Subject: Hand shut-off valve for our KF25 vacuum lines

Hello,

We build vacuum ovens and cold traps, and we need a hand-operated quarter-turn ball valve for the roughing lines, about 5,000 a year. It is a mid-priced product.

It goes between two KF25 flanges to ISO 2861 (40 mm outside, recess 26.2 x 2.5 mm), in a gap of at most 125 mm. Our clamps reach 35 mm from the line's axis. Nothing but the handle and its support may stand out further. The handle may reach 145 mm from its pivot and 80 mm above the line's axis. The pipes carry the valve, so please keep it under 1 kg.

We pump to 1e-4 mbar and need a straight bore of at least 18 mm. Helium leakage must stay under 1e-7 mbar·l/s, both across the shut valve and from outside. We also purge with nitrogen at 5 bar gauge, sometimes with vacuum on the other side, from either end. The lines carry water and alcohol vapour and are baked at 90 °C. The handle may come off for that.

The handle must lie along the pipe when open and across it when shut, and clockwise must shut. It should turn with less than 60 N at the grip. If it sticks, someone will pull with 90 N, and the drive to the ball must survive that. We must be able to lock it open or shut with a padlock of 6 mm shackle, to prevent mistakes.

We want to renew the seals without taking the whole valve out of the line. The pipe ends can be sprung apart by 8 mm.

The valves will be made by a medium-sized fittings maker with machining, presswork, welding and assembly in house, and the usual outside suppliers of castings, forgings, mouldings, rubber goods, surface treatment and standard hardware.

Regards,
Purchasing, vacuum ovens

# The design

**What the line asks of the valve**

The worst pressure case is 5 bar gauge against vacuum, a difference of 6 bar or 0.6 MPa. On a seal about 23.5 mm across, that pushes the ball with 0.6 x 434 = 260 N. In ordinary vacuum service, one atmosphere gives only 43 N. The seats therefore cannot rely on the line's pressure to seal. They need a preload of their own, and it must survive baking.

The hand case is 90 N at about 100 mm from the stem, or 9 N·m through lever, stem and ball.

**A body that comes out between its ends**

A one-piece body with a screwed-in end would need fewer bolts, but the whole valve would leave the line for every seal change. I choose three pieces: a body between two identical end caps, drawn together by four M6 bolts.

Each cap has a 2.8 mm spigot in the body. Easing each cap back 3 mm frees the body, so the pipes part by 6 mm. The body has an ear round one bolt. With a neighbouring bolt drawn, it swings out with ball and seats inside.

The bolts sit on a 56 mm circle. Their 7 mm holes then clear the 46.5 mm joint by 1.25 mm, and the bolt heads pass the 40 mm flange. The ears round the bolts reach 34 mm from the axis, within the clamps' 35 mm. M8 bolts would need a 58 mm circle and larger ears, which would reach 36.3 mm, or 1.3 mm beyond the clamps. Drawing them in by that much would cut their holes into the joint.

Along the pipe, the body takes 34 mm. Bolt ends stop 35 mm from the centre, and the flange's sloping back starts at 50 mm. That leaves 15 mm for the clamp and puts the flange faces 110 mm apart.

**How small the ball can be**

The port is 20 mm, with mouths rounded to R0.5 to spare the seats. On a 30 mm ball the mouth's edge would lie 46° from the port's axis, so a quarter turn would leave it inside the seat, and the valve would leak. On a 35 mm ball the edge lies at 38° and the seat's outer edge at 47°. Together they leave 5° for stop tolerance and lash.

The ball floats. The stem's tang sits in a slot that lies along the pipe when shut, so pressure can move the ball onto the downstream seat. A ball on fixed pivots would need a second bearing and would lose that help.

**Keeping the seats pressed**

The simple way is to clamp PTFE seats between caps and ball. At 2 MPa, a seat 2 mm thick shortens by 2/500 x 2 = 0.008 mm. Stacked tolerances are over ten times that, so such a seat would be either loose or crushed, and creep would finish it.

Instead, each seat slides in the body and is pushed by an O-ring of 2.5 mm cord in a space of 1.85 mm. That is 26% squeeze, with 0.65 mm of travel to absorb tolerances and creep. I estimate 300 N of preload. On 147 mm² of projected contact this gives 2 MPa. The O-ring also seals the seat's back. The seat stands 0.15 mm off its cap.

Trapped gas would bleed into the vacuum for hours. A 3 mm hole from the ball's slot to its port vents the room round the ball while the valve is open. A 1.5 mm hole in each seat vents the room between the O-rings behind it.

**Joints to the air**

Caps and body meet metal to metal, and an FKM ring of 1.5 mm cord is squeezed 27% in a 1.1 mm rebate. Bolt torque of 6 N·m, over the drag of the nuts' nylon, gives about 6/(0.3 x 0.006) = 3.3 kN a bolt, 13 kN in all. Pressure on the 43 mm rebate pulls with 0.87 kN, so the joint stays shut. The body wall, 2.5 mm thick round a 39 mm bore, sees 0.6 x 19.5/2.5 = 5 MPa.

The stem has three seals in series: a PTFE washer on its collar, an O-ring squeezed 23%, and a pair of PTFE vee rings that a threaded gland spreads. The 14 mm collar cannot pass the 10 mm stem bore, so pressure cannot blow the stem out. A second washer under the lever stops vacuum drawing it in. It floats 0.1 mm when new.

**Lever, stops and lock**

The lever is one strip of quarter-hard 304, 20 x 2.5 mm. It rises 24 mm, which puts the underside of the sleeve 62.5 mm above the axis and leaves 27.5 mm for fingers over a clamp. A sleeve about 90 mm long takes a whole hand, which sets the reach at 128 mm.

At 9 N·m the weakest drive section is the stem at its 6 mm flats. Taken as a 6 x 7.9 mm rectangle, it sees about 145 MPa of shear. Cold-drawn 316 of 380 MPa yields at about 220 MPa in shear.

A tab bent down from the lever's heel meets one cast lug when open and another when shut. A pressed-in stop pin would add a hole and a piece. The lugs come with the casting.

For the lock, a folded slider rides on the lever's slope. At either end of travel its long prong drops past an end of a cast ledge. It frees after 5.3 mm of height, or 5.3/sin 50° = 6.9 mm along the slope. A 6 mm shackle in the lever's 8 mm hole leaves only 3.3 mm.

**Making 5,000 a year**

- **Body and caps:** investment cast in 304, then turned. Lugs, ledge and ears would be slow to mill, and casting forms them. It asks for fillets, fairly even walls and stock on the sealing faces. Passivating follows.
- **Ball and stem:** turned from 316 bar and milled. The ball is then ground and polished, because its surface is half of the seal.
- **Gland:** turned from hexagon bar, so the spanner flats need no milling.
- **Seats, washers and packing:** turned PTFE.
- **Lever and slider:** pierced, blanked and bent in dies, with bend radii of at least the strip's thickness.
- **Sleeve:** soft PVC moulded on the lever.
- **Bought:** FKM O-rings, M6 x 60 bolts with reduced shanks, and nylon-insert nuts, all in standard sizes.

**Building it up**

1. Put the washer and O-ring on the stem and push it out through the neck from inside. Add the packing and tighten the gland. The lever must be off for this.
2. Mould the sleeve on the lever and fold the slider round it. Fit the second washer, the lever and the M10 nut.
3. Turn the lever to shut, slide the ball onto the tang, and turn to open.
4. Stand one cap on its flange with its rings and seat, and set the body on it. Add the other seat and cap with their rings, then the bolts and nuts, and tighten crosswise.

**Check against the brief**

- **Flanges:** met, KF25 at both ends.
- **Length:** met, 110 mm against 125.
- **Reach from the axis:** met, 34 mm at the ears and, with the play in the holes, up to 34.6 mm at the corners of the bolt heads, against 35.
- **Handle:** met, 128 mm reach against 145, and 68 mm high against 80.
- **Mass:** met, 0.76 kg against 1.
- **Bore:** met, 20 mm at the ball, the narrowest place.
- **Pressure in the lines, 1e-4 mbar, and helium leakage:** to be tested.
- **Purge at 5 bar:** met for shell strength, with 5 MPa in the body wall against a yield of about 205 MPa for cast 304. Tightness across the seats, from each end, is to be tested.
- **Vapours and 90 °C bake:** stainless steel and PTFE suit both. FKM suits the heat, water vapour and most alcohols, but methanol swells its common grades, so the buyer must name the alcohol before the grade is fixed. The nuts' nylon holds to 120 °C. The lever must come off for its PVC, and then only the friction of packing and O-ring keeps the vacuum's pull of 8 N from drawing the stem 0.7 mm in, onto the ball. That friction isn't worked out, so a 2.5 mm spacer must take the lever's place under the nut; it isn't in the model yet. Tightness after baking is to be tested.
- **Handle directions:** met, as 90° clockwise from above takes the lever from along the pipe, open, to across it, shut.
- **Turning force:** to be tested. The seats take about 2 x 400 N x 0.1 x 15 mm = 1.2 N·m. With packing I expect about 2 N·m, and under full pressure 3 N·m, or 36 N at mid-grip.
- **90 N on a stuck valve:** met for the drive. Even at the sleeve's tip, 90 N x 128 mm = 11.5 N·m gives the stem's flats about 186 MPa against 220.
- **Padlock:** a 6 mm shackle locks it open and shut, but the need stays open, because someone who takes a locked valve for a stuck one can bend the tongue. The locked lever can still rock by an estimated 9°, and the port opens at 14°.
- **Seals renewed in the line:** met, with 6 mm of parting against 8. The clamp at the bolt-head end must come off while one bolt is drawn.
- **Volume:** the processes suit 5,000 a year.
- **Price:** not costed.

Two weak spots remain. The stop tab is slim: 3.7 N·m beyond the valve's drag puts 280 N on it and twists the 6.5 x 2.5 mm heel to about 300 MPa, where it yields. That is some 45 N at mid-grip beyond the drag, so a hard shove against a stop bends it, and so would the brief's 90 N. The heel and tab must be made wider or thicker before release. The lock's tongue yields at an estimated 3.5 N·m beyond the drag, so it does not resist force. A 90 N pull brings about 9 - 2 = 7 N·m, so the tongue must be stiffened, or the buyer asked whether a lock that yields will do.

design.py (build123d, millimetres) builds the pieces and their assembly, and ends with product, the parts list, where each made piece names the folder of its shop programs. Its other words: bodies: what moves as one, the first standing still; joins: how the copies of a body hold; joints: a tree, each at 0 in the pose drawn; after: joints that move first; holds_by: the pair that keeps a setting, or hand, or load; stops: copies that meet at the end of a range; order: each copy with the way it comes from, and how far; show: about six seconds of the product at work; stands: false if it is held, hung or bolted down; mounted: what a wall, door or bench holds; set: formed after fitting; part_of: the larger machine; yearly: how many are made in a year; spec: the ratings, loads, sizes and flows of such a product; turn: leaves its place by turning; aside: pushed off its place meanwhile; tolerances: datums, sizes and fits that matter, by piece.

FILE: design.py
"""KF-25 three-piece vacuum ball valve: open, standing on one flange, with the stem along +Y."""
from math import cos, radians, sin, sqrt, tan

from build123d import *

# Names in _Z are measured from the ball's centre along the pipe, names in _H along the stem.

# Line flanges: ISO 2861 KF25
FLANGE_D, FLANGE_RIM, FLANGE_TAPER = 40, 3, 15
RECESS_D, RECESS_DEPTH = 26.2, 2.5
FACE_Z = 55
EDGE, LEAD_IN, CAST_EDGE = 0.3, 0.5, 0.6

# End caps
BORE_D, TUBE_D = 22.5, 26
BOSS_D, BOSS_Z, BOSS_BLEND = 28.5, 38, 3
JOINT_D, JOINT_Z = 46.5, 17
EAR_Z, PLATE_Z = 17.5, 25
EAR_R, EAR_FLARE, EAR_BLEND = 6, 12, 3  # within the clamps' reach of 35
BOLT_CIRCLE, BOLT_HOLE, BOLTS = 56, 7, 4
SPIGOT_Z, SPIGOT_PLAY = 14.2, 0.1  # carries the body's O-ring, and is in the bore before any ring is squeezed
POCKET_D, POCKET_Z = 31.5, 15.9  # squeezes the seat's O-ring 26%

# Body
BARREL_D, BAND_Z = 44, 12.5
PAD_X, PAD_W, PAD_SLOPE = 22.5, 12, 45
NECK_D, NECK_H, NECK_BLEND = 20, 33, 1
LUG_REACH, LUG_H, LUG_T = 14.5, 27, 3.5
STOP_LUG_W, STOP_LUG_TAPER, LOCK_LUG_W = 3.5, 9, 6
LEDGE_H, LEDGE_Z, LEDGE_REACH = 28, 16.2, 15.5  # carries the lock slider between open and shut
LEDGE_TIP, LEDGE_PLAY = 2, 1
WEB_T, WEB_H, WEB_BLEND, SWING_EAR_R = 4.5, 27.5, 1, 5.8  # the web runs up into the lock lug
REST_X, REST_H = 16.5, 21.5
CAVITY_D = 39

# Ball and its seals
BALL_D, PORT_D, MOUTH_R, VENT_D = 35, 20, 0.5, 3
SLOT_W, SLOT_H = 5, 13.8
SEAT_PLAY, SEAT_Z, SEAT_BORE, TAIL_D = 0.1, 12, 21.5, 24.5
SEAT_FLOAT = 0.15  # each seat stands off its cap on an O-ring, which presses it on the ball with 300 N
SEAT_RING_BORE, SEAT_RING_CORD = 24, 2.5
SEAT_VENT_D, SEAT_VENT_R = 1.5, 17  # pumps out the room between the seat's O-ring and the body's
BODY_RING_BORE, REBATE_D, REBATE_DEPTH = 38, 43, 1.1  # squeezed 27% to a metal stop

# Stem and its seals
STEM_D, STEM_PITCH, STEM_FLATS, STEM_H, STEM_POINT = 10, 1.5, 6, 52.5, 1
THREAD_H = 42  # the lever bears on plain flats under the thread
STEM_PLAY, TANG_PLAY, TANG_H = 0.06, 0.1, 14.5
COLLAR_D, COLLAR_H, COLLAR_T = 14, 18, 1.2  # clears the ball with all the gland's take-up used
THRUST_T, SPOTFACE_D = 0.8, 14.5  # one washer on the collar bears pressure, one under the lever vacuum
STEM_RING_BORE, ORING_CORD, ORING_H = 7.5, 1.5, 22
GROOVE_D, GROOVE_W, ORING_LEAD = 7.7, 2, 30  # stretches the ring 3% and squeezes it 23%
BOX_D, BOX_H = 13.8, 23.5  # narrower than the thread's crests
LOWER_PACKING_T, UPPER_PACKING_T = 0.8, 1.6
VEE, VEE_GAP = 0.7, 0.2  # the lands stand apart, so that the ridge spreads the upper ring
GLAND_D, GLAND_PITCH, GLAND_AF = 15, 1, 16
GLAND_L, GLAND_HEX_T = 13, 3  # tightened with the lever off
NOSE_D, NOSE_L, RELIEF_W = 13.7, 2.3, 1.5  # leaves 0.5 of take-up before a tap's lead of two pitches
TAP_H = 26.5  # above the packing

# Lever, lock slider and sleeve
LEVER_W, LEVER_T, LEVER_BEND = 20, 2.5, 2.5
LEVER_H, LEVER_RISE, LEVER_REACH = 40, 24, 127
KNEE, SLOPE = 13.5, 50
HEEL, HEEL_SHOULDER = 9, 4.5
TAB_W, TAB_X, TAB_H = 6.5, 12, 25.5  # the valve turns with about 2 N m, and the tab bears 3.7 N m beyond that
PADLOCK_D, PADLOCK_AT = 8, 20  # a shackle of 4.7 mm or more leaves the slider 4.6 of lift at most
KEY_PLAY = 0.1
SLIDER_T, SLIDER_L, SLIDER_FLAT, SLIDER_GAP = 1.5, 13.5, 18.8, 0.25
SEAM, SEAM_R = 0.5, 1.5
TONGUE_W = SLIDER_FLAT
TONGUE_X, TONGUE_H, LOCK_PLAY = 10.3, 22.7, 0.5  # frees after 7 mm of lift
SLEEVE_FROM, SLEEVE_WALL, SLEEVE_EDGE = 37.5, 1.5, 2
TIP_ANGLE, TIP_R = 23, 5
BARBS_AT, BARB_L, BARB = (50, 62), 5, 0.5  # key the sleeve

# Fasteners: tie nuts are tightened to 6 N m and the stem nut to 8, each over the drag of its nylon ring
BOLT_D, BOLT_PITCH, BOLT_L, BOLT_THREAD, SHANK_D = 6, 1, 60, 18, 5.3
BOLT_AF, HEAD_T, STEM_NUT_AF = 10, 4, 17

BOLT_XY = BOLT_CIRCLE / 2 * cos(radians(45))
TAPER_Z = FACE_Z - FLANGE_RIM - (FLANGE_D - TUBE_D) / 2 * tan(radians(FLANGE_TAPER))
TUBE_Z = BOSS_Z + (BOSS_D - TUBE_D) / 2
SPIGOT_D, SEAT_D = CAVITY_D - SPIGOT_PLAY, CAVITY_D - SEAT_PLAY
REBATE_Z = JOINT_Z - REBATE_DEPTH
SEAT_BACK_Z, TAIL_Z = SPIGOT_Z - SEAT_FLOAT, POCKET_Z - SEAT_FLOAT
JOURNAL_D = STEM_D - STEM_PLAY
THRUST_H = COLLAR_H + COLLAR_T
SPOTFACE_H = THRUST_H + THRUST_T
UPPER_PACKING_H = BOX_H + LOWER_PACKING_T + VEE_GAP
GLAND_H = UPPER_PACKING_H + UPPER_PACKING_T
VEE_R = (STEM_D + BOX_D) / 4
NOTCH_W, NOTCH_H, SHORT_PRONG_H = LOCK_LUG_W + 2 * LOCK_PLAY, LUG_H + LUG_T + LOCK_PLAY, LEDGE_H + LOCK_PLAY
NECK_PLANE = Plane((0, 0, 0), x_dir=(0, 0, 1), z_dir=(0, 1, 0))
SLOPE_L = LEVER_RISE / sin(radians(SLOPE))
SLOPE_PLANE = Plane(Pos(KNEE, 0, 0) * Rot(0, -SLOPE, 0))
CURL_R = LEVER_T / 2 + SLIDER_GAP
RUN_IN = sqrt(LEVER_BEND**2 - (LEVER_BEND - SLIDER_GAP) ** 2)  # the slider runs so far into each bend
SLIDER_FROM = (LEVER_BEND + LEVER_T) * tan(radians(SLOPE / 2)) - RUN_IN
SLIDER_TRAVEL = SLOPE_L - LEVER_BEND * tan(radians(SLOPE / 2)) + RUN_IN - SLIDER_FROM - SLIDER_L
WRAP_PLANE = Plane(SLOPE_PLANE.location * Pos(SLIDER_FROM, 0, LEVER_T / 2) * Plane.YZ.location)
UP = (Align.CENTER, Align.CENTER, Align.MIN)


def circles(part, d, at, axis=Axis.Z):
    """The round edges of diameter d at one station of an axis."""
    edges = part.edges().filter_by(GeomType.CIRCLE).filter_by_position(axis, at - 0.01, at + 0.01)
    return edges.filter_by(lambda e: abs(2 * e.radius - d) < 0.01)


def body_casting(stock=0):
    """The body's outside, with stock on the joint faces and the neck."""
    step = (JOINT_D - BARREL_D) / 2
    aside, root = (TAB_W + STOP_LUG_W) / 2, NECK_D / 4
    with BuildPart() as stop:
        with BuildSketch(Plane.XZ):
            drop = (LUG_REACH - root) * tan(radians(STOP_LUG_TAPER))
            Polygon((root, -drop), (LUG_REACH, 0), (LUG_REACH, LUG_T), (root, LUG_T), align=None)
        extrude(amount=STOP_LUG_W / 2, both=True)
    with BuildPart() as lugs:
        with Locations((0, -root)):  # lock lug
            Box(LOCK_LUG_W, LUG_REACH - root, LUG_T, align=(Align.CENTER, Align.MAX, Align.MIN))
        with Locations(Location((0, -aside), 180), Location((aside, 0), 90)):  # stops: open, shut
            add(stop)
        fillet(lugs.edges(), CAST_EDGE)
    with BuildPart() as ledge:  # the slider's long prong drops past one end of it when open, and past the other when shut
        with BuildSketch(NECK_PLANE.offset(LEDGE_H)):
            start, end, inside = NOTCH_W / 2 - LEDGE_PLAY, TONGUE_W / 2 + LEDGE_PLAY, -LEDGE_REACH / 2
            Polygon((0, start), (0, inside), (end, inside), (end, -LEDGE_REACH), (end + LEDGE_TIP, -LEDGE_REACH),
                    (LEDGE_Z, inside), (LEDGE_Z, start), align=None)
        extrude(amount=-LEDGE_H / 2)
        fillet(ledge.edges(), CAST_EDGE)
    with BuildPart() as body:
        with BuildSketch(Plane.XZ):
            Polygon((0, 0), (BARREL_D / 2, 0), (BARREL_D / 2, BAND_Z - step), (JOINT_D / 2, BAND_Z),
                    (JOINT_D / 2, JOINT_Z + stock), (0, JOINT_Z + stock), align=None)
            mirror(about=Plane.XZ)
        revolve()
        with BuildSketch(Plane.XZ):
            Circle(NECK_D / 2)
        extrude(amount=-NECK_H - stock)
        fillet(body.edges(Select.NEW), NECK_BLEND)
        with BuildSketch():  # a marking pad on each side
            with PolarLocations(PAD_X, 2):
                Trapezoid(PAD_W + 6, 3, PAD_SLOPE, rotation=-90, align=(Align.CENTER, Align.MAX))
        extrude(amount=BAND_Z, both=True)
        with BuildPart() as web:  # the ear swings on one bolt, and the rib rests on the next
            with BuildSketch():
                top = WEB_H - SWING_EAR_R
                Polygon((-BOLT_XY, BOLT_XY), (-BOLT_XY * 2 / 3, 0), (0, top), (-BOLT_XY * 0.8, top), align=None)
                offset(amount=SWING_EAR_R)
                Rectangle(REST_X, REST_H, align=Align.MIN)
            extrude(amount=WEB_T / 2, both=True)
            fillet(web.edges().filter_by(Plane.XY), CAST_EDGE)
            with Locations((-BOLT_XY, BOLT_XY)):
                Hole(BOLT_HOLE / 2)
        fillet(circles(body, BARREL_D, WEB_T / 2) + circles(body, BARREL_D, -WEB_T / 2), CAST_EDGE)
        with BuildSketch(NECK_PLANE.offset(LEDGE_H)):  # the web thickens into the neck
            with Locations((0, -NECK_D / 2 - WEB_BLEND)):
                Trapezoid(WEB_T + 6, 3, 45, rotation=180, align=(Align.CENTER, Align.MAX))
        extrude(amount=-LUG_H / 2)
        add(ledge)
        with Locations(NECK_PLANE.offset(LUG_H)):
            add(lugs)
    return body.part


def make_body():
    with BuildPart() as body:
        add(body_casting())
        Hole(CAVITY_D / 2)
        with Locations((0, 0, JOINT_Z), (0, 0, -JOINT_Z)):
            Cylinder(REBATE_D / 2, 2 * REBATE_DEPTH, mode=Mode.SUBTRACT)
        with BuildSketch():  # spot face, stem bore, packing box and gland thread
            for d, start, end in ((SPOTFACE_D, 0, SPOTFACE_H), (STEM_D, 0, BOX_H), (BOX_D, BOX_H, TAP_H),
                                  (GLAND_D, TAP_H, NECK_H)):
                with Locations((0, start)):
                    Rectangle(d / 2, end - start, align=Align.MIN)
            mouth = STEM_D / 2 + LEAD_IN
            Polygon((0, SPOTFACE_H), (mouth, SPOTFACE_H), (0, SPOTFACE_H + mouth / tan(radians(ORING_LEAD))), align=None)
        revolve(axis=Axis.Y, mode=Mode.SUBTRACT)
        chamfer(circles(body, GLAND_D, NECK_H, Axis.Y), LEAD_IN)
        for side in (1, -1):
            chamfer(circles(body, CAVITY_D, side * REBATE_Z) + circles(body, REBATE_D, side * JOINT_Z)
                    + circles(body, JOINT_D, side * JOINT_Z), EDGE)
    return body.part


def cap_plate():
    """The cap's cast faces: a plate with four ears, and the boss."""
    with BuildPart() as plate:
        with BuildSketch(Plane.XY.offset(EAR_Z)) as outline:
            Circle(JOINT_D / 2)
            x, y = BOLT_CIRCLE / 2 + EAR_R * sin(radians(EAR_FLARE)), EAR_R * cos(radians(EAR_FLARE))
            root = y + x * tan(radians(EAR_FLARE))
            with PolarLocations(0, BOLTS):
                Polygon((0, -root), (x, -y), (x, y), (0, root), align=None)
            with PolarLocations(BOLT_CIRCLE / 2, BOLTS):
                Circle(EAR_R)
            fillet(outline.vertices().filter_by(lambda v: abs(Vector(v).length - JOINT_D / 2) < 0.01), EAR_BLEND)
        extrude(amount=PLATE_Z - EAR_Z)
        fillet(plate.edges().filter_by(Plane.XY), CAST_EDGE)
        with Locations((0, 0, PLATE_Z)):
            Cylinder(BOSS_D / 2, BOSS_Z - PLATE_Z, align=UP)
        fillet(circles(plate, BOSS_D, PLATE_Z), BOSS_BLEND)
    return plate.part


def make_end_cap():
    with BuildPart() as cap:
        add(cap_plate())
        with BuildSketch(Plane.XZ):
            Polygon((0, SPIGOT_Z), (SPIGOT_D / 2, SPIGOT_Z), (SPIGOT_D / 2, JOINT_Z), (JOINT_D / 2, JOINT_Z),
                    (JOINT_D / 2, EAR_Z + 1), (0, EAR_Z + 1), align=None)
            Polygon((0, BOSS_Z), (BOSS_D / 2, BOSS_Z), (TUBE_D / 2, TUBE_Z), (TUBE_D / 2, TAPER_Z),
                    (FLANGE_D / 2, FACE_Z - FLANGE_RIM), (FLANGE_D / 2, FACE_Z), (0, FACE_Z), align=None)
        revolve()
        with Locations((0, 0, FACE_Z)):
            CounterBoreHole(BORE_D / 2, RECESS_D / 2, RECESS_DEPTH)
        Cylinder(POCKET_D / 2, POCKET_Z, align=UP, mode=Mode.SUBTRACT)
        with PolarLocations(BOLT_CIRCLE / 2, BOLTS):
            Hole(BOLT_HOLE / 2)
        chamfer(circles(cap, SPIGOT_D, SPIGOT_Z) + circles(cap, FLANGE_D, FACE_Z)
                + circles(cap, BORE_D, FACE_Z - RECESS_DEPTH) + circles(cap, BOLT_HOLE, EAR_Z), EDGE)
    return cap.part


def make_ball():
    with BuildPart() as ball:
        Sphere(BALL_D / 2)
        Hole(PORT_D / 2)
        fillet(ball.edges().filter_by(Plane.XY), MOUTH_R)  # rounded mouths spare the seats
        with BuildSketch(Plane.XZ.offset(-SLOT_H)):  # the slot lies along the pipe when shut, so the ball floats
            Rectangle(BALL_D, SLOT_W)
        extrude(amount=-BALL_D, mode=Mode.SUBTRACT)
        with BuildSketch(Plane.XZ):  # the vent pumps out the body
            Circle(VENT_D / 2)
        extrude(amount=-BALL_D, mode=Mode.SUBTRACT)
    return ball.part


def ring(outside, bore, height):
    with BuildPart() as part:
        Cylinder(outside / 2, height, align=UP)
        Hole(bore / 2)
    return part.part


def make_seat():
    with BuildPart() as seat:
        with Locations((0, 0, SEAT_Z)):
            add(ring(SEAT_D, SEAT_BORE, SEAT_BACK_Z - SEAT_Z))
            add(ring(TAIL_D, SEAT_BORE, TAIL_Z - SEAT_Z))  # the tail carries the O-ring
        chamfer(circles(seat, SEAT_D, SEAT_Z), EDGE)
        Sphere(BALL_D / 2, mode=Mode.SUBTRACT)
        with Locations((SEAT_VENT_R, 0)):
            Hole(SEAT_VENT_D / 2, TAIL_Z)
    return seat.part


def make_thrust_washer():
    return ring(COLLAR_D, STEM_D, THRUST_T)


def packing(height, vee_at, mode):
    with BuildPart() as part:
        add(ring(BOX_D, STEM_D, height))
        with BuildSketch(Plane.XZ):
            Polygon((VEE_R - VEE, vee_at), (VEE_R + VEE, vee_at), (VEE_R, vee_at + VEE), align=None)
        revolve(mode=mode)
    return part.part


def make_lower_packing():
    return packing(LOWER_PACKING_T, LOWER_PACKING_T, Mode.ADD)


def make_upper_packing():
    return packing(UPPER_PACKING_T, -VEE_GAP, Mode.SUBTRACT)


def make_stem():
    with BuildPart() as stem:
        with BuildSketch(Plane.XZ):
            for d, start, end in ((COLLAR_D, TANG_H, THRUST_H), (JOURNAL_D, THRUST_H, THREAD_H), (STEM_D, THREAD_H, STEM_H)):
                with Locations((0, start)):
                    Rectangle(d / 2, end - start, align=Align.MIN)
            with Locations((GROOVE_D / 2, ORING_H)):
                Rectangle(STEM_D, GROOVE_W, align=(Align.MIN, Align.CENTER), mode=Mode.SUBTRACT)
        revolve()
        chamfer(circles(stem, STEM_D, STEM_H), STEM_POINT)
        with BuildSketch(Plane.XY.offset(LEVER_H)):  # flats for the lever
            with GridLocations(0, STEM_FLATS + STEM_D, 1, 2):
                Rectangle(COLLAR_D, STEM_D)
        extrude(amount=STEM_H, mode=Mode.SUBTRACT)
        with BuildSketch(Plane.XY.offset(COLLAR_H)):  # tang
            with GridLocations(SLOT_W - TANG_PLAY + STEM_D, 0, 2, 1):
                Rectangle(STEM_D, COLLAR_D)
        extrude(amount=-COLLAR_H, mode=Mode.SUBTRACT)
    return stem.part


def hexagon(af, height):
    """A hexagon with its corners chamfered at 30 degrees on both faces."""
    drop = af / 8 * tan(radians(30))
    with BuildPart() as part:
        with BuildSketch():
            RegularPolygon(af / 2, 6, major_radius=False)
        extrude(amount=height)
        with BuildSketch(Plane.XZ):
            r = af / 2 - EDGE
            Polygon((0, 0), (r, 0), (r + af / 8, drop), (r + af / 8, height - drop), (r, height), (0, height), align=None)
        revolve(mode=Mode.INTERSECT)
    return part.part


def make_gland():
    under_head = GLAND_L - GLAND_HEX_T
    with BuildPart() as gland:
        with Locations((0, 0, NOSE_L)):
            Cylinder(GLAND_D / 2, under_head - RELIEF_W - NOSE_L, align=UP)
        chamfer(circles(gland, GLAND_D, NOSE_L), (GLAND_D - NOSE_D) / 2)
        Cylinder(NOSE_D / 2, under_head, align=UP)
        with Locations((0, 0, under_head)):
            add(hexagon(GLAND_AF, GLAND_HEX_T))
        Hole(STEM_D / 2)
    return gland.part


def strip(points, radius, thickness, width):
    """Bent strip about a centre line in XZ; radius is inside the bends."""
    with BuildPart() as part:
        with BuildLine(Plane.XZ) as path:
            FilletPolyline(*points, radius=radius + thickness / 2)
        with BuildSketch(Plane(path.line @ 0, x_dir=(0, 1, 0), z_dir=path.line % 0)):
            Rectangle(width, thickness)
        sweep()
    return part.part


def grip_outline(start, wall=0):
    """The lever's plan from start to its blunt point, grown by a wall."""
    side, point = LEVER_W / 2 + wall, LEVER_REACH + wall / cos(radians(TIP_ANGLE))
    shoulder = point - side * tan(radians(TIP_ANGLE))
    with BuildSketch() as plan:
        Polygon((start, -side), (shoulder, -side), (point, 0), (shoulder, side), (start, side), align=None)
        fillet(plan.vertices().sort_by(Axis.X)[2:], TIP_R + wall)
    return plan.sketch


def make_lever():
    mid = LEVER_T / 2
    knee = KNEE - mid * tan(radians(SLOPE / 2))
    path = [(-TAB_X - mid, TAB_H - LEVER_H), (-TAB_X - mid, mid), (knee, mid),
            (knee + SLOPE_L * cos(radians(SLOPE)), LEVER_RISE + mid), (LEVER_REACH + 1, LEVER_RISE + mid)]
    with BuildPart() as lever:
        add(strip(path, LEVER_BEND, LEVER_T, 2 * LEVER_W))
        with BuildSketch():
            half = [(-2 * TAB_X, TAB_W / 2), (-HEEL, TAB_W / 2), (-HEEL_SHOULDER, LEVER_W / 2)]
            Polygon(*[(x, -y) for x, y in half], *half[::-1], align=None)
            add(grip_outline(-HEEL_SHOULDER))
            with Locations(*[(x, 0) for x in BARBS_AT]):
                side = LEVER_W / 2
                Polygon((0, -side - BARB), (BARB_L, -side), (BARB_L, side), (0, side + BARB), align=None)
        extrude(amount=LEVER_H, both=True, mode=Mode.INTERSECT)
        with BuildSketch():  # keyed on the stem's flats
            Circle((STEM_D + KEY_PLAY) / 2)
            Rectangle(2 * STEM_D, STEM_FLATS + KEY_PLAY, mode=Mode.INTERSECT)
        extrude(amount=LEVER_T, mode=Mode.SUBTRACT)
        with BuildSketch(SLOPE_PLANE):
            with Locations((PADLOCK_AT, 0)):
                Circle(PADLOCK_D / 2)
        extrude(amount=LEVER_T, mode=Mode.SUBTRACT)
    return lever.part


def slider_tongue():
    """The tongue runs down beside the neck. Its notch straddles the lock lug, and its long prong rides on the ledge."""
    x = TONGUE_X + SLIDER_T / 2
    root = SLOPE_PLANE.from_local_coords((SLIDER_FROM, 0, -SLIDER_GAP - SLIDER_T / 2))
    path = [(x, TONGUE_H - LEVER_H), (x, root.Z - (root.X - x) * tan(radians(SLOPE))), (root.X, root.Z)]
    with BuildPart() as tongue:
        add(strip(path, CURL_R, SLIDER_T, TONGUE_W))
        with BuildSketch(Plane.YZ.offset(TONGUE_X)):
            with Locations((0, NOTCH_H - LEVER_H)):
                Rectangle(NOTCH_W, LEVER_H, align=(Align.CENTER, Align.MAX))
            with Locations((0, SHORT_PRONG_H - LEVER_H)):
                Rectangle(TONGUE_W, LEVER_H, align=Align.MAX)
        extrude(amount=SLIDER_T, mode=Mode.SUBTRACT)
    return tongue.part


def make_lock_slider():
    with BuildPart() as slider:
        with BuildSketch(WRAP_PLANE):
            SlotCenterToCenter(SLIDER_FLAT, 2 * (CURL_R + SLIDER_T))
            SlotCenterToCenter(SLIDER_FLAT, 2 * CURL_R, mode=Mode.SUBTRACT)
            Rectangle(SEAM, LEVER_W, align=(Align.CENTER, Align.MIN), mode=Mode.SUBTRACT)
        extrude(amount=SLIDER_L)
        fillet(slider.edges().filter_by(Axis((0, 0, 0), SLOPE_PLANE.z_dir)), SEAM_R)
        add(slider_tongue())
    return slider.part


def sleeve_insert():
    """The lever, with the middle of its grip on z = 0."""
    return Pos(0, 0, -LEVER_RISE - LEVER_T / 2) * make_lever()


def sleeve_outside():
    with BuildPart() as sleeve:
        extrude(grip_outline(SLEEVE_FROM, SLEEVE_WALL), amount=LEVER_T / 2 + SLEEVE_WALL, both=True)
        fillet(sleeve.edges().filter_by(Plane.XY).filter_by(lambda e: e.center().X > SLEEVE_FROM + 1), SLEEVE_EDGE)
        fillet(sleeve.faces().sort_by(Axis.X)[0].edges(), CAST_EDGE)
    return sleeve.part


def make_sleeve():
    with BuildPart() as sleeve:
        add(sleeve_outside())
        add(sleeve_insert(), mode=Mode.SUBTRACT)
    return sleeve.part


def make_tie_bolt():
    """M6 x 60 with a rolled thread: the plain shank is thinner than the thread."""
    with BuildPart() as bolt:
        with Locations((0, 0, -HEAD_T)):
            add(hexagon(BOLT_AF, 2 * HEAD_T))
        split(bisect_by=Plane.XY.offset(EDGE))
        Cylinder(BOLT_AF / 2 - EDGE, EDGE, align=UP)
        with Locations((0, 0, -BOLT_L)):
            Cylinder(BOLT_D / 2, BOLT_THREAD, align=UP)
            chamfer(circles(bolt, BOLT_D, -BOLT_L) + circles(bolt, BOLT_D, BOLT_THREAD - BOLT_L), (BOLT_D - SHANK_D) / 2)
            Cylinder(SHANK_D / 2, BOLT_L, align=UP)
    return bolt.part


def lock_nut(d, af):
    """DIN 985, as high as its thread is wide: a crown is rolled over the nylon ring."""
    with BuildPart() as nut:
        add(hexagon(af, d))
        with BuildSketch(Plane.XZ) as section:
            crown = af / 2 - EDGE
            Polygon((0, 0), (crown + 0.75 * d, 0), (crown, 0.75 * d), (crown, d), (0, d), align=None)
            fillet(section.vertices().group_by(Axis.Y)[-1].sort_by(Axis.X)[-1], 0.15 * d)
        revolve(mode=Mode.INTERSECT)
        with Locations((0, 0, d)):
            CounterBoreHole(d / 2, 0.6 * d, 0.08 * d)
    return nut.part


def make_lock_nut():
    return lock_nut(BOLT_D, BOLT_AF)


def make_stem_nut():
    return lock_nut(STEM_D, STEM_NUT_AF)


def o_ring(on, cord):
    """As stretched on its diameter."""
    with BuildPart() as part:
        Torus((on + cord) / 2, cord / 2)
    return part.part


def make_stem_o_ring():
    return o_ring(GROOVE_D, ORING_CORD)


def make_body_o_ring():
    return o_ring(SPIGOT_D, ORING_CORD)


def make_seat_o_ring():
    return o_ring(TAIL_D, SEAT_RING_CORD)


if __name__ == "__main__":
    centre = Pos(0, 0, FACE_Z)
    ends = [centre, centre * Rot(180, 0, 0)]
    neck = centre * NECK_PLANE.location
    corners = [centre * place for place in PolarLocations(BOLT_CIRCLE / 2, BOLTS, 45, rotate=False)]
    cap, seat, bolt, nut = make_end_cap(), make_seat(), make_tie_bolt(), make_lock_nut()
    seat_ring, body_ring, washer = make_seat_o_ring(), make_body_o_ring(), make_thrust_washer()
    assembly = Compound(children=[
        centre * make_body(),  # Body-1
        *[end * Rot(0, 0, 45) * cap for end in ends],  # End cap
        centre * make_ball(),  # Ball-1
        *[end * seat for end in ends],  # Seat
        *[end * Pos(0, 0, (SEAT_BACK_Z + POCKET_Z) / 2) * seat_ring for end in ends],  # Seat O-ring
        *[end * Pos(0, 0, (REBATE_Z + JOINT_Z) / 2) * body_ring for end in ends],  # Body O-ring
        neck * make_stem(),  # Stem-1
        *[neck * Pos(0, 0, h) * washer for h in (THRUST_H, GLAND_H + GLAND_L)],  # Thrust washer
        neck * Pos(0, 0, ORING_H) * make_stem_o_ring(),  # Stem O-ring-1
        neck * Pos(0, 0, BOX_H) * make_lower_packing(),  # Lower packing-1
        neck * Pos(0, 0, UPPER_PACKING_H) * make_upper_packing(),  # Upper packing-1
        neck * Pos(0, 0, GLAND_H) * make_gland(),  # Gland-1
        neck * Pos(0, 0, LEVER_H) * make_lever(),  # Lever-1
        neck * Pos(0, 0, LEVER_H) * make_lock_slider(),  # Lock slider-1
        neck * Pos(0, 0, LEVER_H + LEVER_RISE + LEVER_T / 2) * make_sleeve(),  # Sleeve-1
        neck * Pos(0, 0, LEVER_H + LEVER_T) * Rot(0, 0, 30) * make_stem_nut(),  # Stem nut-1
        *[place * Pos(0, 0, PLATE_Z) * Rot(0, 0, 30) * bolt for place in corners],  # Tie bolt
        *[place * Pos(0, 0, -PLATE_Z) * Rot(180, 0, 30) * nut for place in corners],  # Lock nut
    ])

BOLT_COPIES = [f"Tie bolt-{n + 1}" for n in range(BOLTS)]
NUT_COPIES = [f"Lock nut-{n + 1}" for n in range(BOLTS)]
SHELL = ["Body-1", "End cap-1", "End cap-2"]
STEM_AXIS = {"at": [0, 0, FACE_Z], "axis": [0, 1, 0]}
SHUT, UNLOCKED = -90, 9
LAND_R = (REBATE_D + JOINT_D) / 4
ON_SPHERE = [0, -TAIL_D / 2, sqrt(BALL_D**2 - TAIL_D**2) / 2]

product = {
    "name": "KF-25 three-piece vacuum ball valve",
    "yearly": 5000,
    "pieces": {
        # Body and caps are CF8, solution annealed by the foundry
        "Body": {"folder": "body", "material": "stainless steel 304", "finish": "stainless steel",
                 "threads": [{"male": False, "d": GLAND_D, "pitch": GLAND_PITCH, "from": [0, TAP_H, 0], "to": [0, NECK_H, 0]}]},
        "End cap": {"folder": "end_cap", "material": "stainless steel 304", "finish": "stainless steel"},
        "Ball": {"folder": "ball", "material": "stainless steel 316", "finish": "polished stainless steel"},
        "Seat": {"folder": "seat", "material": "PTFE", "finish": "white plastic"},
        "Stem": {"folder": "stem", "material": "stainless steel 316", "finish": "stainless steel",  # cold drawn, 380 MPa
                 "threads": [{"male": True, "d": STEM_D, "pitch": STEM_PITCH, "from": [0, 0, THREAD_H], "to": [0, 0, STEM_H]}]},
        "Thrust washer": {"folder": "thrust_washer", "material": "PTFE", "finish": "white plastic"},
        "Lower packing": {"folder": "lower_packing", "material": "PTFE", "finish": "white plastic"},
        "Upper packing": {"folder": "upper_packing", "material": "PTFE", "finish": "white plastic"},
        "Gland": {"folder": "gland", "material": "stainless steel 304", "finish": "stainless steel",
                  "threads": [{"male": True, "d": GLAND_D, "pitch": GLAND_PITCH, "from": [0, 0, NOSE_L],
                               "to": [0, 0, GLAND_L - GLAND_HEX_T - RELIEF_W]}]},
        "Lever": {"folder": "lever", "material": "stainless steel 304", "finish": "stainless steel"},  # quarter hard, 515 MPa
        "Lock slider": {"folder": "lock_slider", "material": "stainless steel 304", "finish": "stainless steel", "set": True},
        "Sleeve": {"folder": "sleeve", "material": "PVC", "finish": "#2a52c4 plastic"},  # plasticised
        "Stem O-ring": {"bought": f"ORING {STEM_RING_BORE}x{ORING_CORD}", "material": "rubber FKM", "finish": "black rubber"},
        "Seat O-ring": {"bought": f"ORING {SEAT_RING_BORE}x{SEAT_RING_CORD}", "material": "rubber FKM", "finish": "black rubber"},
        "Body O-ring": {"bought": f"ORING {BODY_RING_BORE}x{ORING_CORD}", "material": "rubber FKM", "finish": "black rubber"},
        "Tie bolt": {"bought": "hexagon bolt M6x60 A2-70, reduced shank", "material": "stainless steel 304", "finish": "stainless steel",
                     "threads": [{"male": True, "d": BOLT_D, "pitch": BOLT_PITCH, "from": [0, 0, BOLT_THREAD - BOLT_L], "to": [0, 0, -BOLT_L]}]},
        "Lock nut": {"bought": "nylon-insert lock nut DIN 985 M6 A2", "material": "stainless steel 304", "finish": "stainless steel",
                     "threads": [{"male": False, "d": BOLT_D, "pitch": BOLT_PITCH, "from": [0, 0, 0], "to": [0, 0, BOLT_D]}]},
        "Stem nut": {"bought": "nylon-insert lock nut DIN 985 M10 A2", "material": "stainless steel 304", "finish": "stainless steel",
                     "threads": [{"male": False, "d": STEM_D, "pitch": STEM_PITCH, "from": [0, 0, 0], "to": [0, 0, STEM_D]}]},
    },
    "bodies": {"housing": SHELL,
               "rotor": ["Stem-1", "Stem O-ring-1", "Ball-1", "Lever-1", "Sleeve-1", "Stem nut-1"],  # the ball also floats on the tang
               "slider": ["Lock slider-1"]},
    "joins": [["Sleeve-1", "Lever-1", "overmould"]],
    "joints": [  # with one bolt out and the others slack, the body also swings out on its ear for service
        {"name": "valve", "type": "hinge", "on": "housing", "moves": "rotor", **STEM_AXIS, "range": [SHUT, 0],
         "after": {"lock": UNLOCKED}, "holds_by": ["Seat-1", "Ball-1"]},
        {"name": "lock", "type": "slide", "on": "rotor", "moves": "slider", "at": [0, LEVER_H, FACE_Z + KNEE],
         "axis": [0, sin(radians(SLOPE)), cos(radians(SLOPE))], "range": [0, SLIDER_TRAVEL], "holds_by": "hand"},
    ],
    "stops": [*[{"joint": "valve", "at": at, "between": ["Lever-1", "Body-1"]} for at in (0, SHUT)],
              *[{"joint": "lock", "at": at, "between": ["Lock slider-1", "Lever-1"]} for at in (0, SLIDER_TRAVEL)]],
    "order": [
        {"put": ["Stem-1"]},
        {"put": ["Thrust washer-1"], "from": [0, 1, 0], "travel": 40},
        {"put": ["Stem O-ring-1"], "from": [0, 1, 0], "travel": 40},
        {"put": ["Ball-1"], "from": [1, 0, 0], "travel": 40},
        # The stem goes into the body first and is turned shut; then the ball slides in and is turned open
        {"put": ["Body-1"], "turn": {**STEM_AXIS, "angle": -SHUT}, "aside": {"Ball-1": [JOINT_Z + BALL_D / 2, 0, 0]},
         "path": [[0, (TANG_H + STEM_H) / 2, 0], [-30, 0, 0]]},
        {"put": ["Lower packing-1"], "from": [0, 1, 0], "travel": 35},
        {"put": ["Upper packing-1"], "from": [0, 1, 0], "travel": 35},
        {"put": ["Gland-1"], "from": [0, 1, 0], "travel": 35},
        {"put": ["Thrust washer-2"], "from": [0, 1, 0], "travel": 20},
        {"group": "handle", "steps": [
            {"put": ["Lever-1"]},
            {"put": ["Sleeve-1"], "from": [0, 0, 1], "travel": 95},
            {"put": ["Lock slider-1"], "from": [0, -cos(radians(SLOPE)), sin(radians(SLOPE))], "travel": 30}]},
        {"put": ["@handle"], "from": [0, 1, 0], "travel": 35},
        {"put": ["Stem nut-1"], "from": [0, 1, 0], "travel": 20},
        # The lower cap stands on its flange with its seat and rings, and the body is set down on it
        {"group": "lower end", "steps": [
            {"put": ["End cap-2"]},
            *[{"put": [copy], "from": [0, 0, 1], "travel": 20} for copy in ("Body O-ring-2", "Seat O-ring-2", "Seat-2")]]},
        {"put": ["@lower end"], "from": [0, 0, -1], "travel": 20},
        *[{"put": [copy], "from": [0, 0, 1], "travel": 120} for copy in ("Seat-1", "Seat O-ring-1")],
        {"group": "upper end", "steps": [{"put": ["End cap-1"]}, {"put": ["Body O-ring-1"], "from": [0, 0, -1], "travel": 20}]},
        {"put": ["@upper end"], "from": [0, 0, 1], "travel": 120},
        {"put": BOLT_COPIES, "from": [0, 0, 1], "travel": 170},
        {"put": NUT_COPIES, "from": [0, 0, -1], "travel": 35},
    ],
    "show": [{"move": {"lock": UNLOCKED}, "seconds": 0.6}, {"move": {"valve": SHUT}, "seconds": 1.8},
             {"move": {"lock": 0}, "seconds": 0.6}, {"move": {"lock": UNLOCKED}, "seconds": 0.6},
             {"move": {"valve": 0}, "seconds": 1.8}, {"move": {"lock": 0}, "seconds": 0.6}],
    "stands": False,  # in use it hangs in the line by its flanges
    "mounted": ["End cap-1", "End cap-2"],
    "part_of": "vacuum line",
    "tolerances": {  # the faces that set the seats' preload, and those that seal
        "Body": {"datums": [[LAND_R, 0, -JOINT_Z], [0, -CAVITY_D / 2, 0]],
                 "features": [{"at": [LAND_R, 0, JOINT_Z], "place": 0.03},
                              *[{"at": [REBATE_D / 2 - 1, 0, z], "place": 0.02, "ra": 0.8} for z in (REBATE_Z, -REBATE_Z)],
                              {"at": [0, -CAVITY_D / 2, 0], "size": "H8"},
                              {"at": [STEM_D / 2, ORING_H, 0], "size": "H7", "ra": 0.8},
                              {"at": [BOX_D / 2, UPPER_PACKING_H, 0], "size": "H8", "ra": 0.8}]},
        "End cap": {"datums": [[LAND_R, 0, JOINT_Z], [SPIGOT_D / 2, 0, REBATE_Z]],
                    "features": [{"at": [LAND_R, 0, JOINT_Z], "place": 0.02, "ra": 0.8},
                                 {"at": [POCKET_D / 2 - 2, 0, POCKET_Z], "place": 0.02, "ra": 0.8},
                                 {"at": [FLANGE_D / 2 - 3, 0, FACE_Z], "place": 0.1, "ra": 0.8}]},
        # The seat's back is gauged from a master ball in its sphere, to 0.03; the ball is round to 0.01
        "Seat": {"datums": [[0, POCKET_D / 2, SEAT_Z], [0, SEAT_D / 2, SEAT_Z + 1]],
                 "features": [{"at": ON_SPHERE, "size": "H9", "ra": 0.8},
                              {"at": [0, POCKET_D / 2, SEAT_BACK_Z], "place": 0.03, "ra": 0.8},
                              {"at": [0, SEAT_D / 2, SEAT_Z + 1], "size": "h9"}]},
        "Ball": {"features": [{"at": ON_SPHERE, "size": "h7", "ra": 0.2}]},
        "Stem": {"datums": [[COLLAR_D / 2 - 1, 0, THRUST_H], [JOURNAL_D / 2, 0, GLAND_H]],
                 "features": [{"at": [JOURNAL_D / 2, 0, GLAND_H], "size": "h8", "ra": 0.4},
                              {"at": [GROOVE_D / 2, 0, ORING_H], "size": "h9", "ra": 0.8}]},
        "Gland": {"features": [{"at": [STEM_D / 2, 0, GLAND_L / 2], "size": "H8", "ra": 0.8}]},
    },
    "spec": {
        "mates": [["End cap-1", "KF25 flange", [0, 0, 2 * FACE_Z], [0, 0, 1]], ["End cap-2", "KF25 flange", [0, 0, 0], [0, 0, -1]]],
        "vacuum": SHELL,
        "wetted": [*SHELL, "Ball-1", "Stem-1", "Seat-1", "Seat-2", "Body O-ring-1", "Body O-ring-2", "Thrust washer-1", "Stem O-ring-1"],
        # Temperatures are those of the wetted pieces; the lever comes off for a bake, and the nuts' nylon locks to 120 C
        "mbar": 1.3e-5, "bar": 6, "bake_c": 100, "range_c": [-20, 150], "grams": 760,
        "flows": [{"of": "air", "bar": 6, "in": [0, 0, 5], "out": [0, 0, 2 * FACE_Z - 5],
                   "open": {"valve": 0}, "shut": {"valve": SHUT}, "bore": PORT_D}],
        "loads": [{"joint": "valve", "newton_metres": 9}, {"in": "Body-1", "bar": 6}],
    },
}
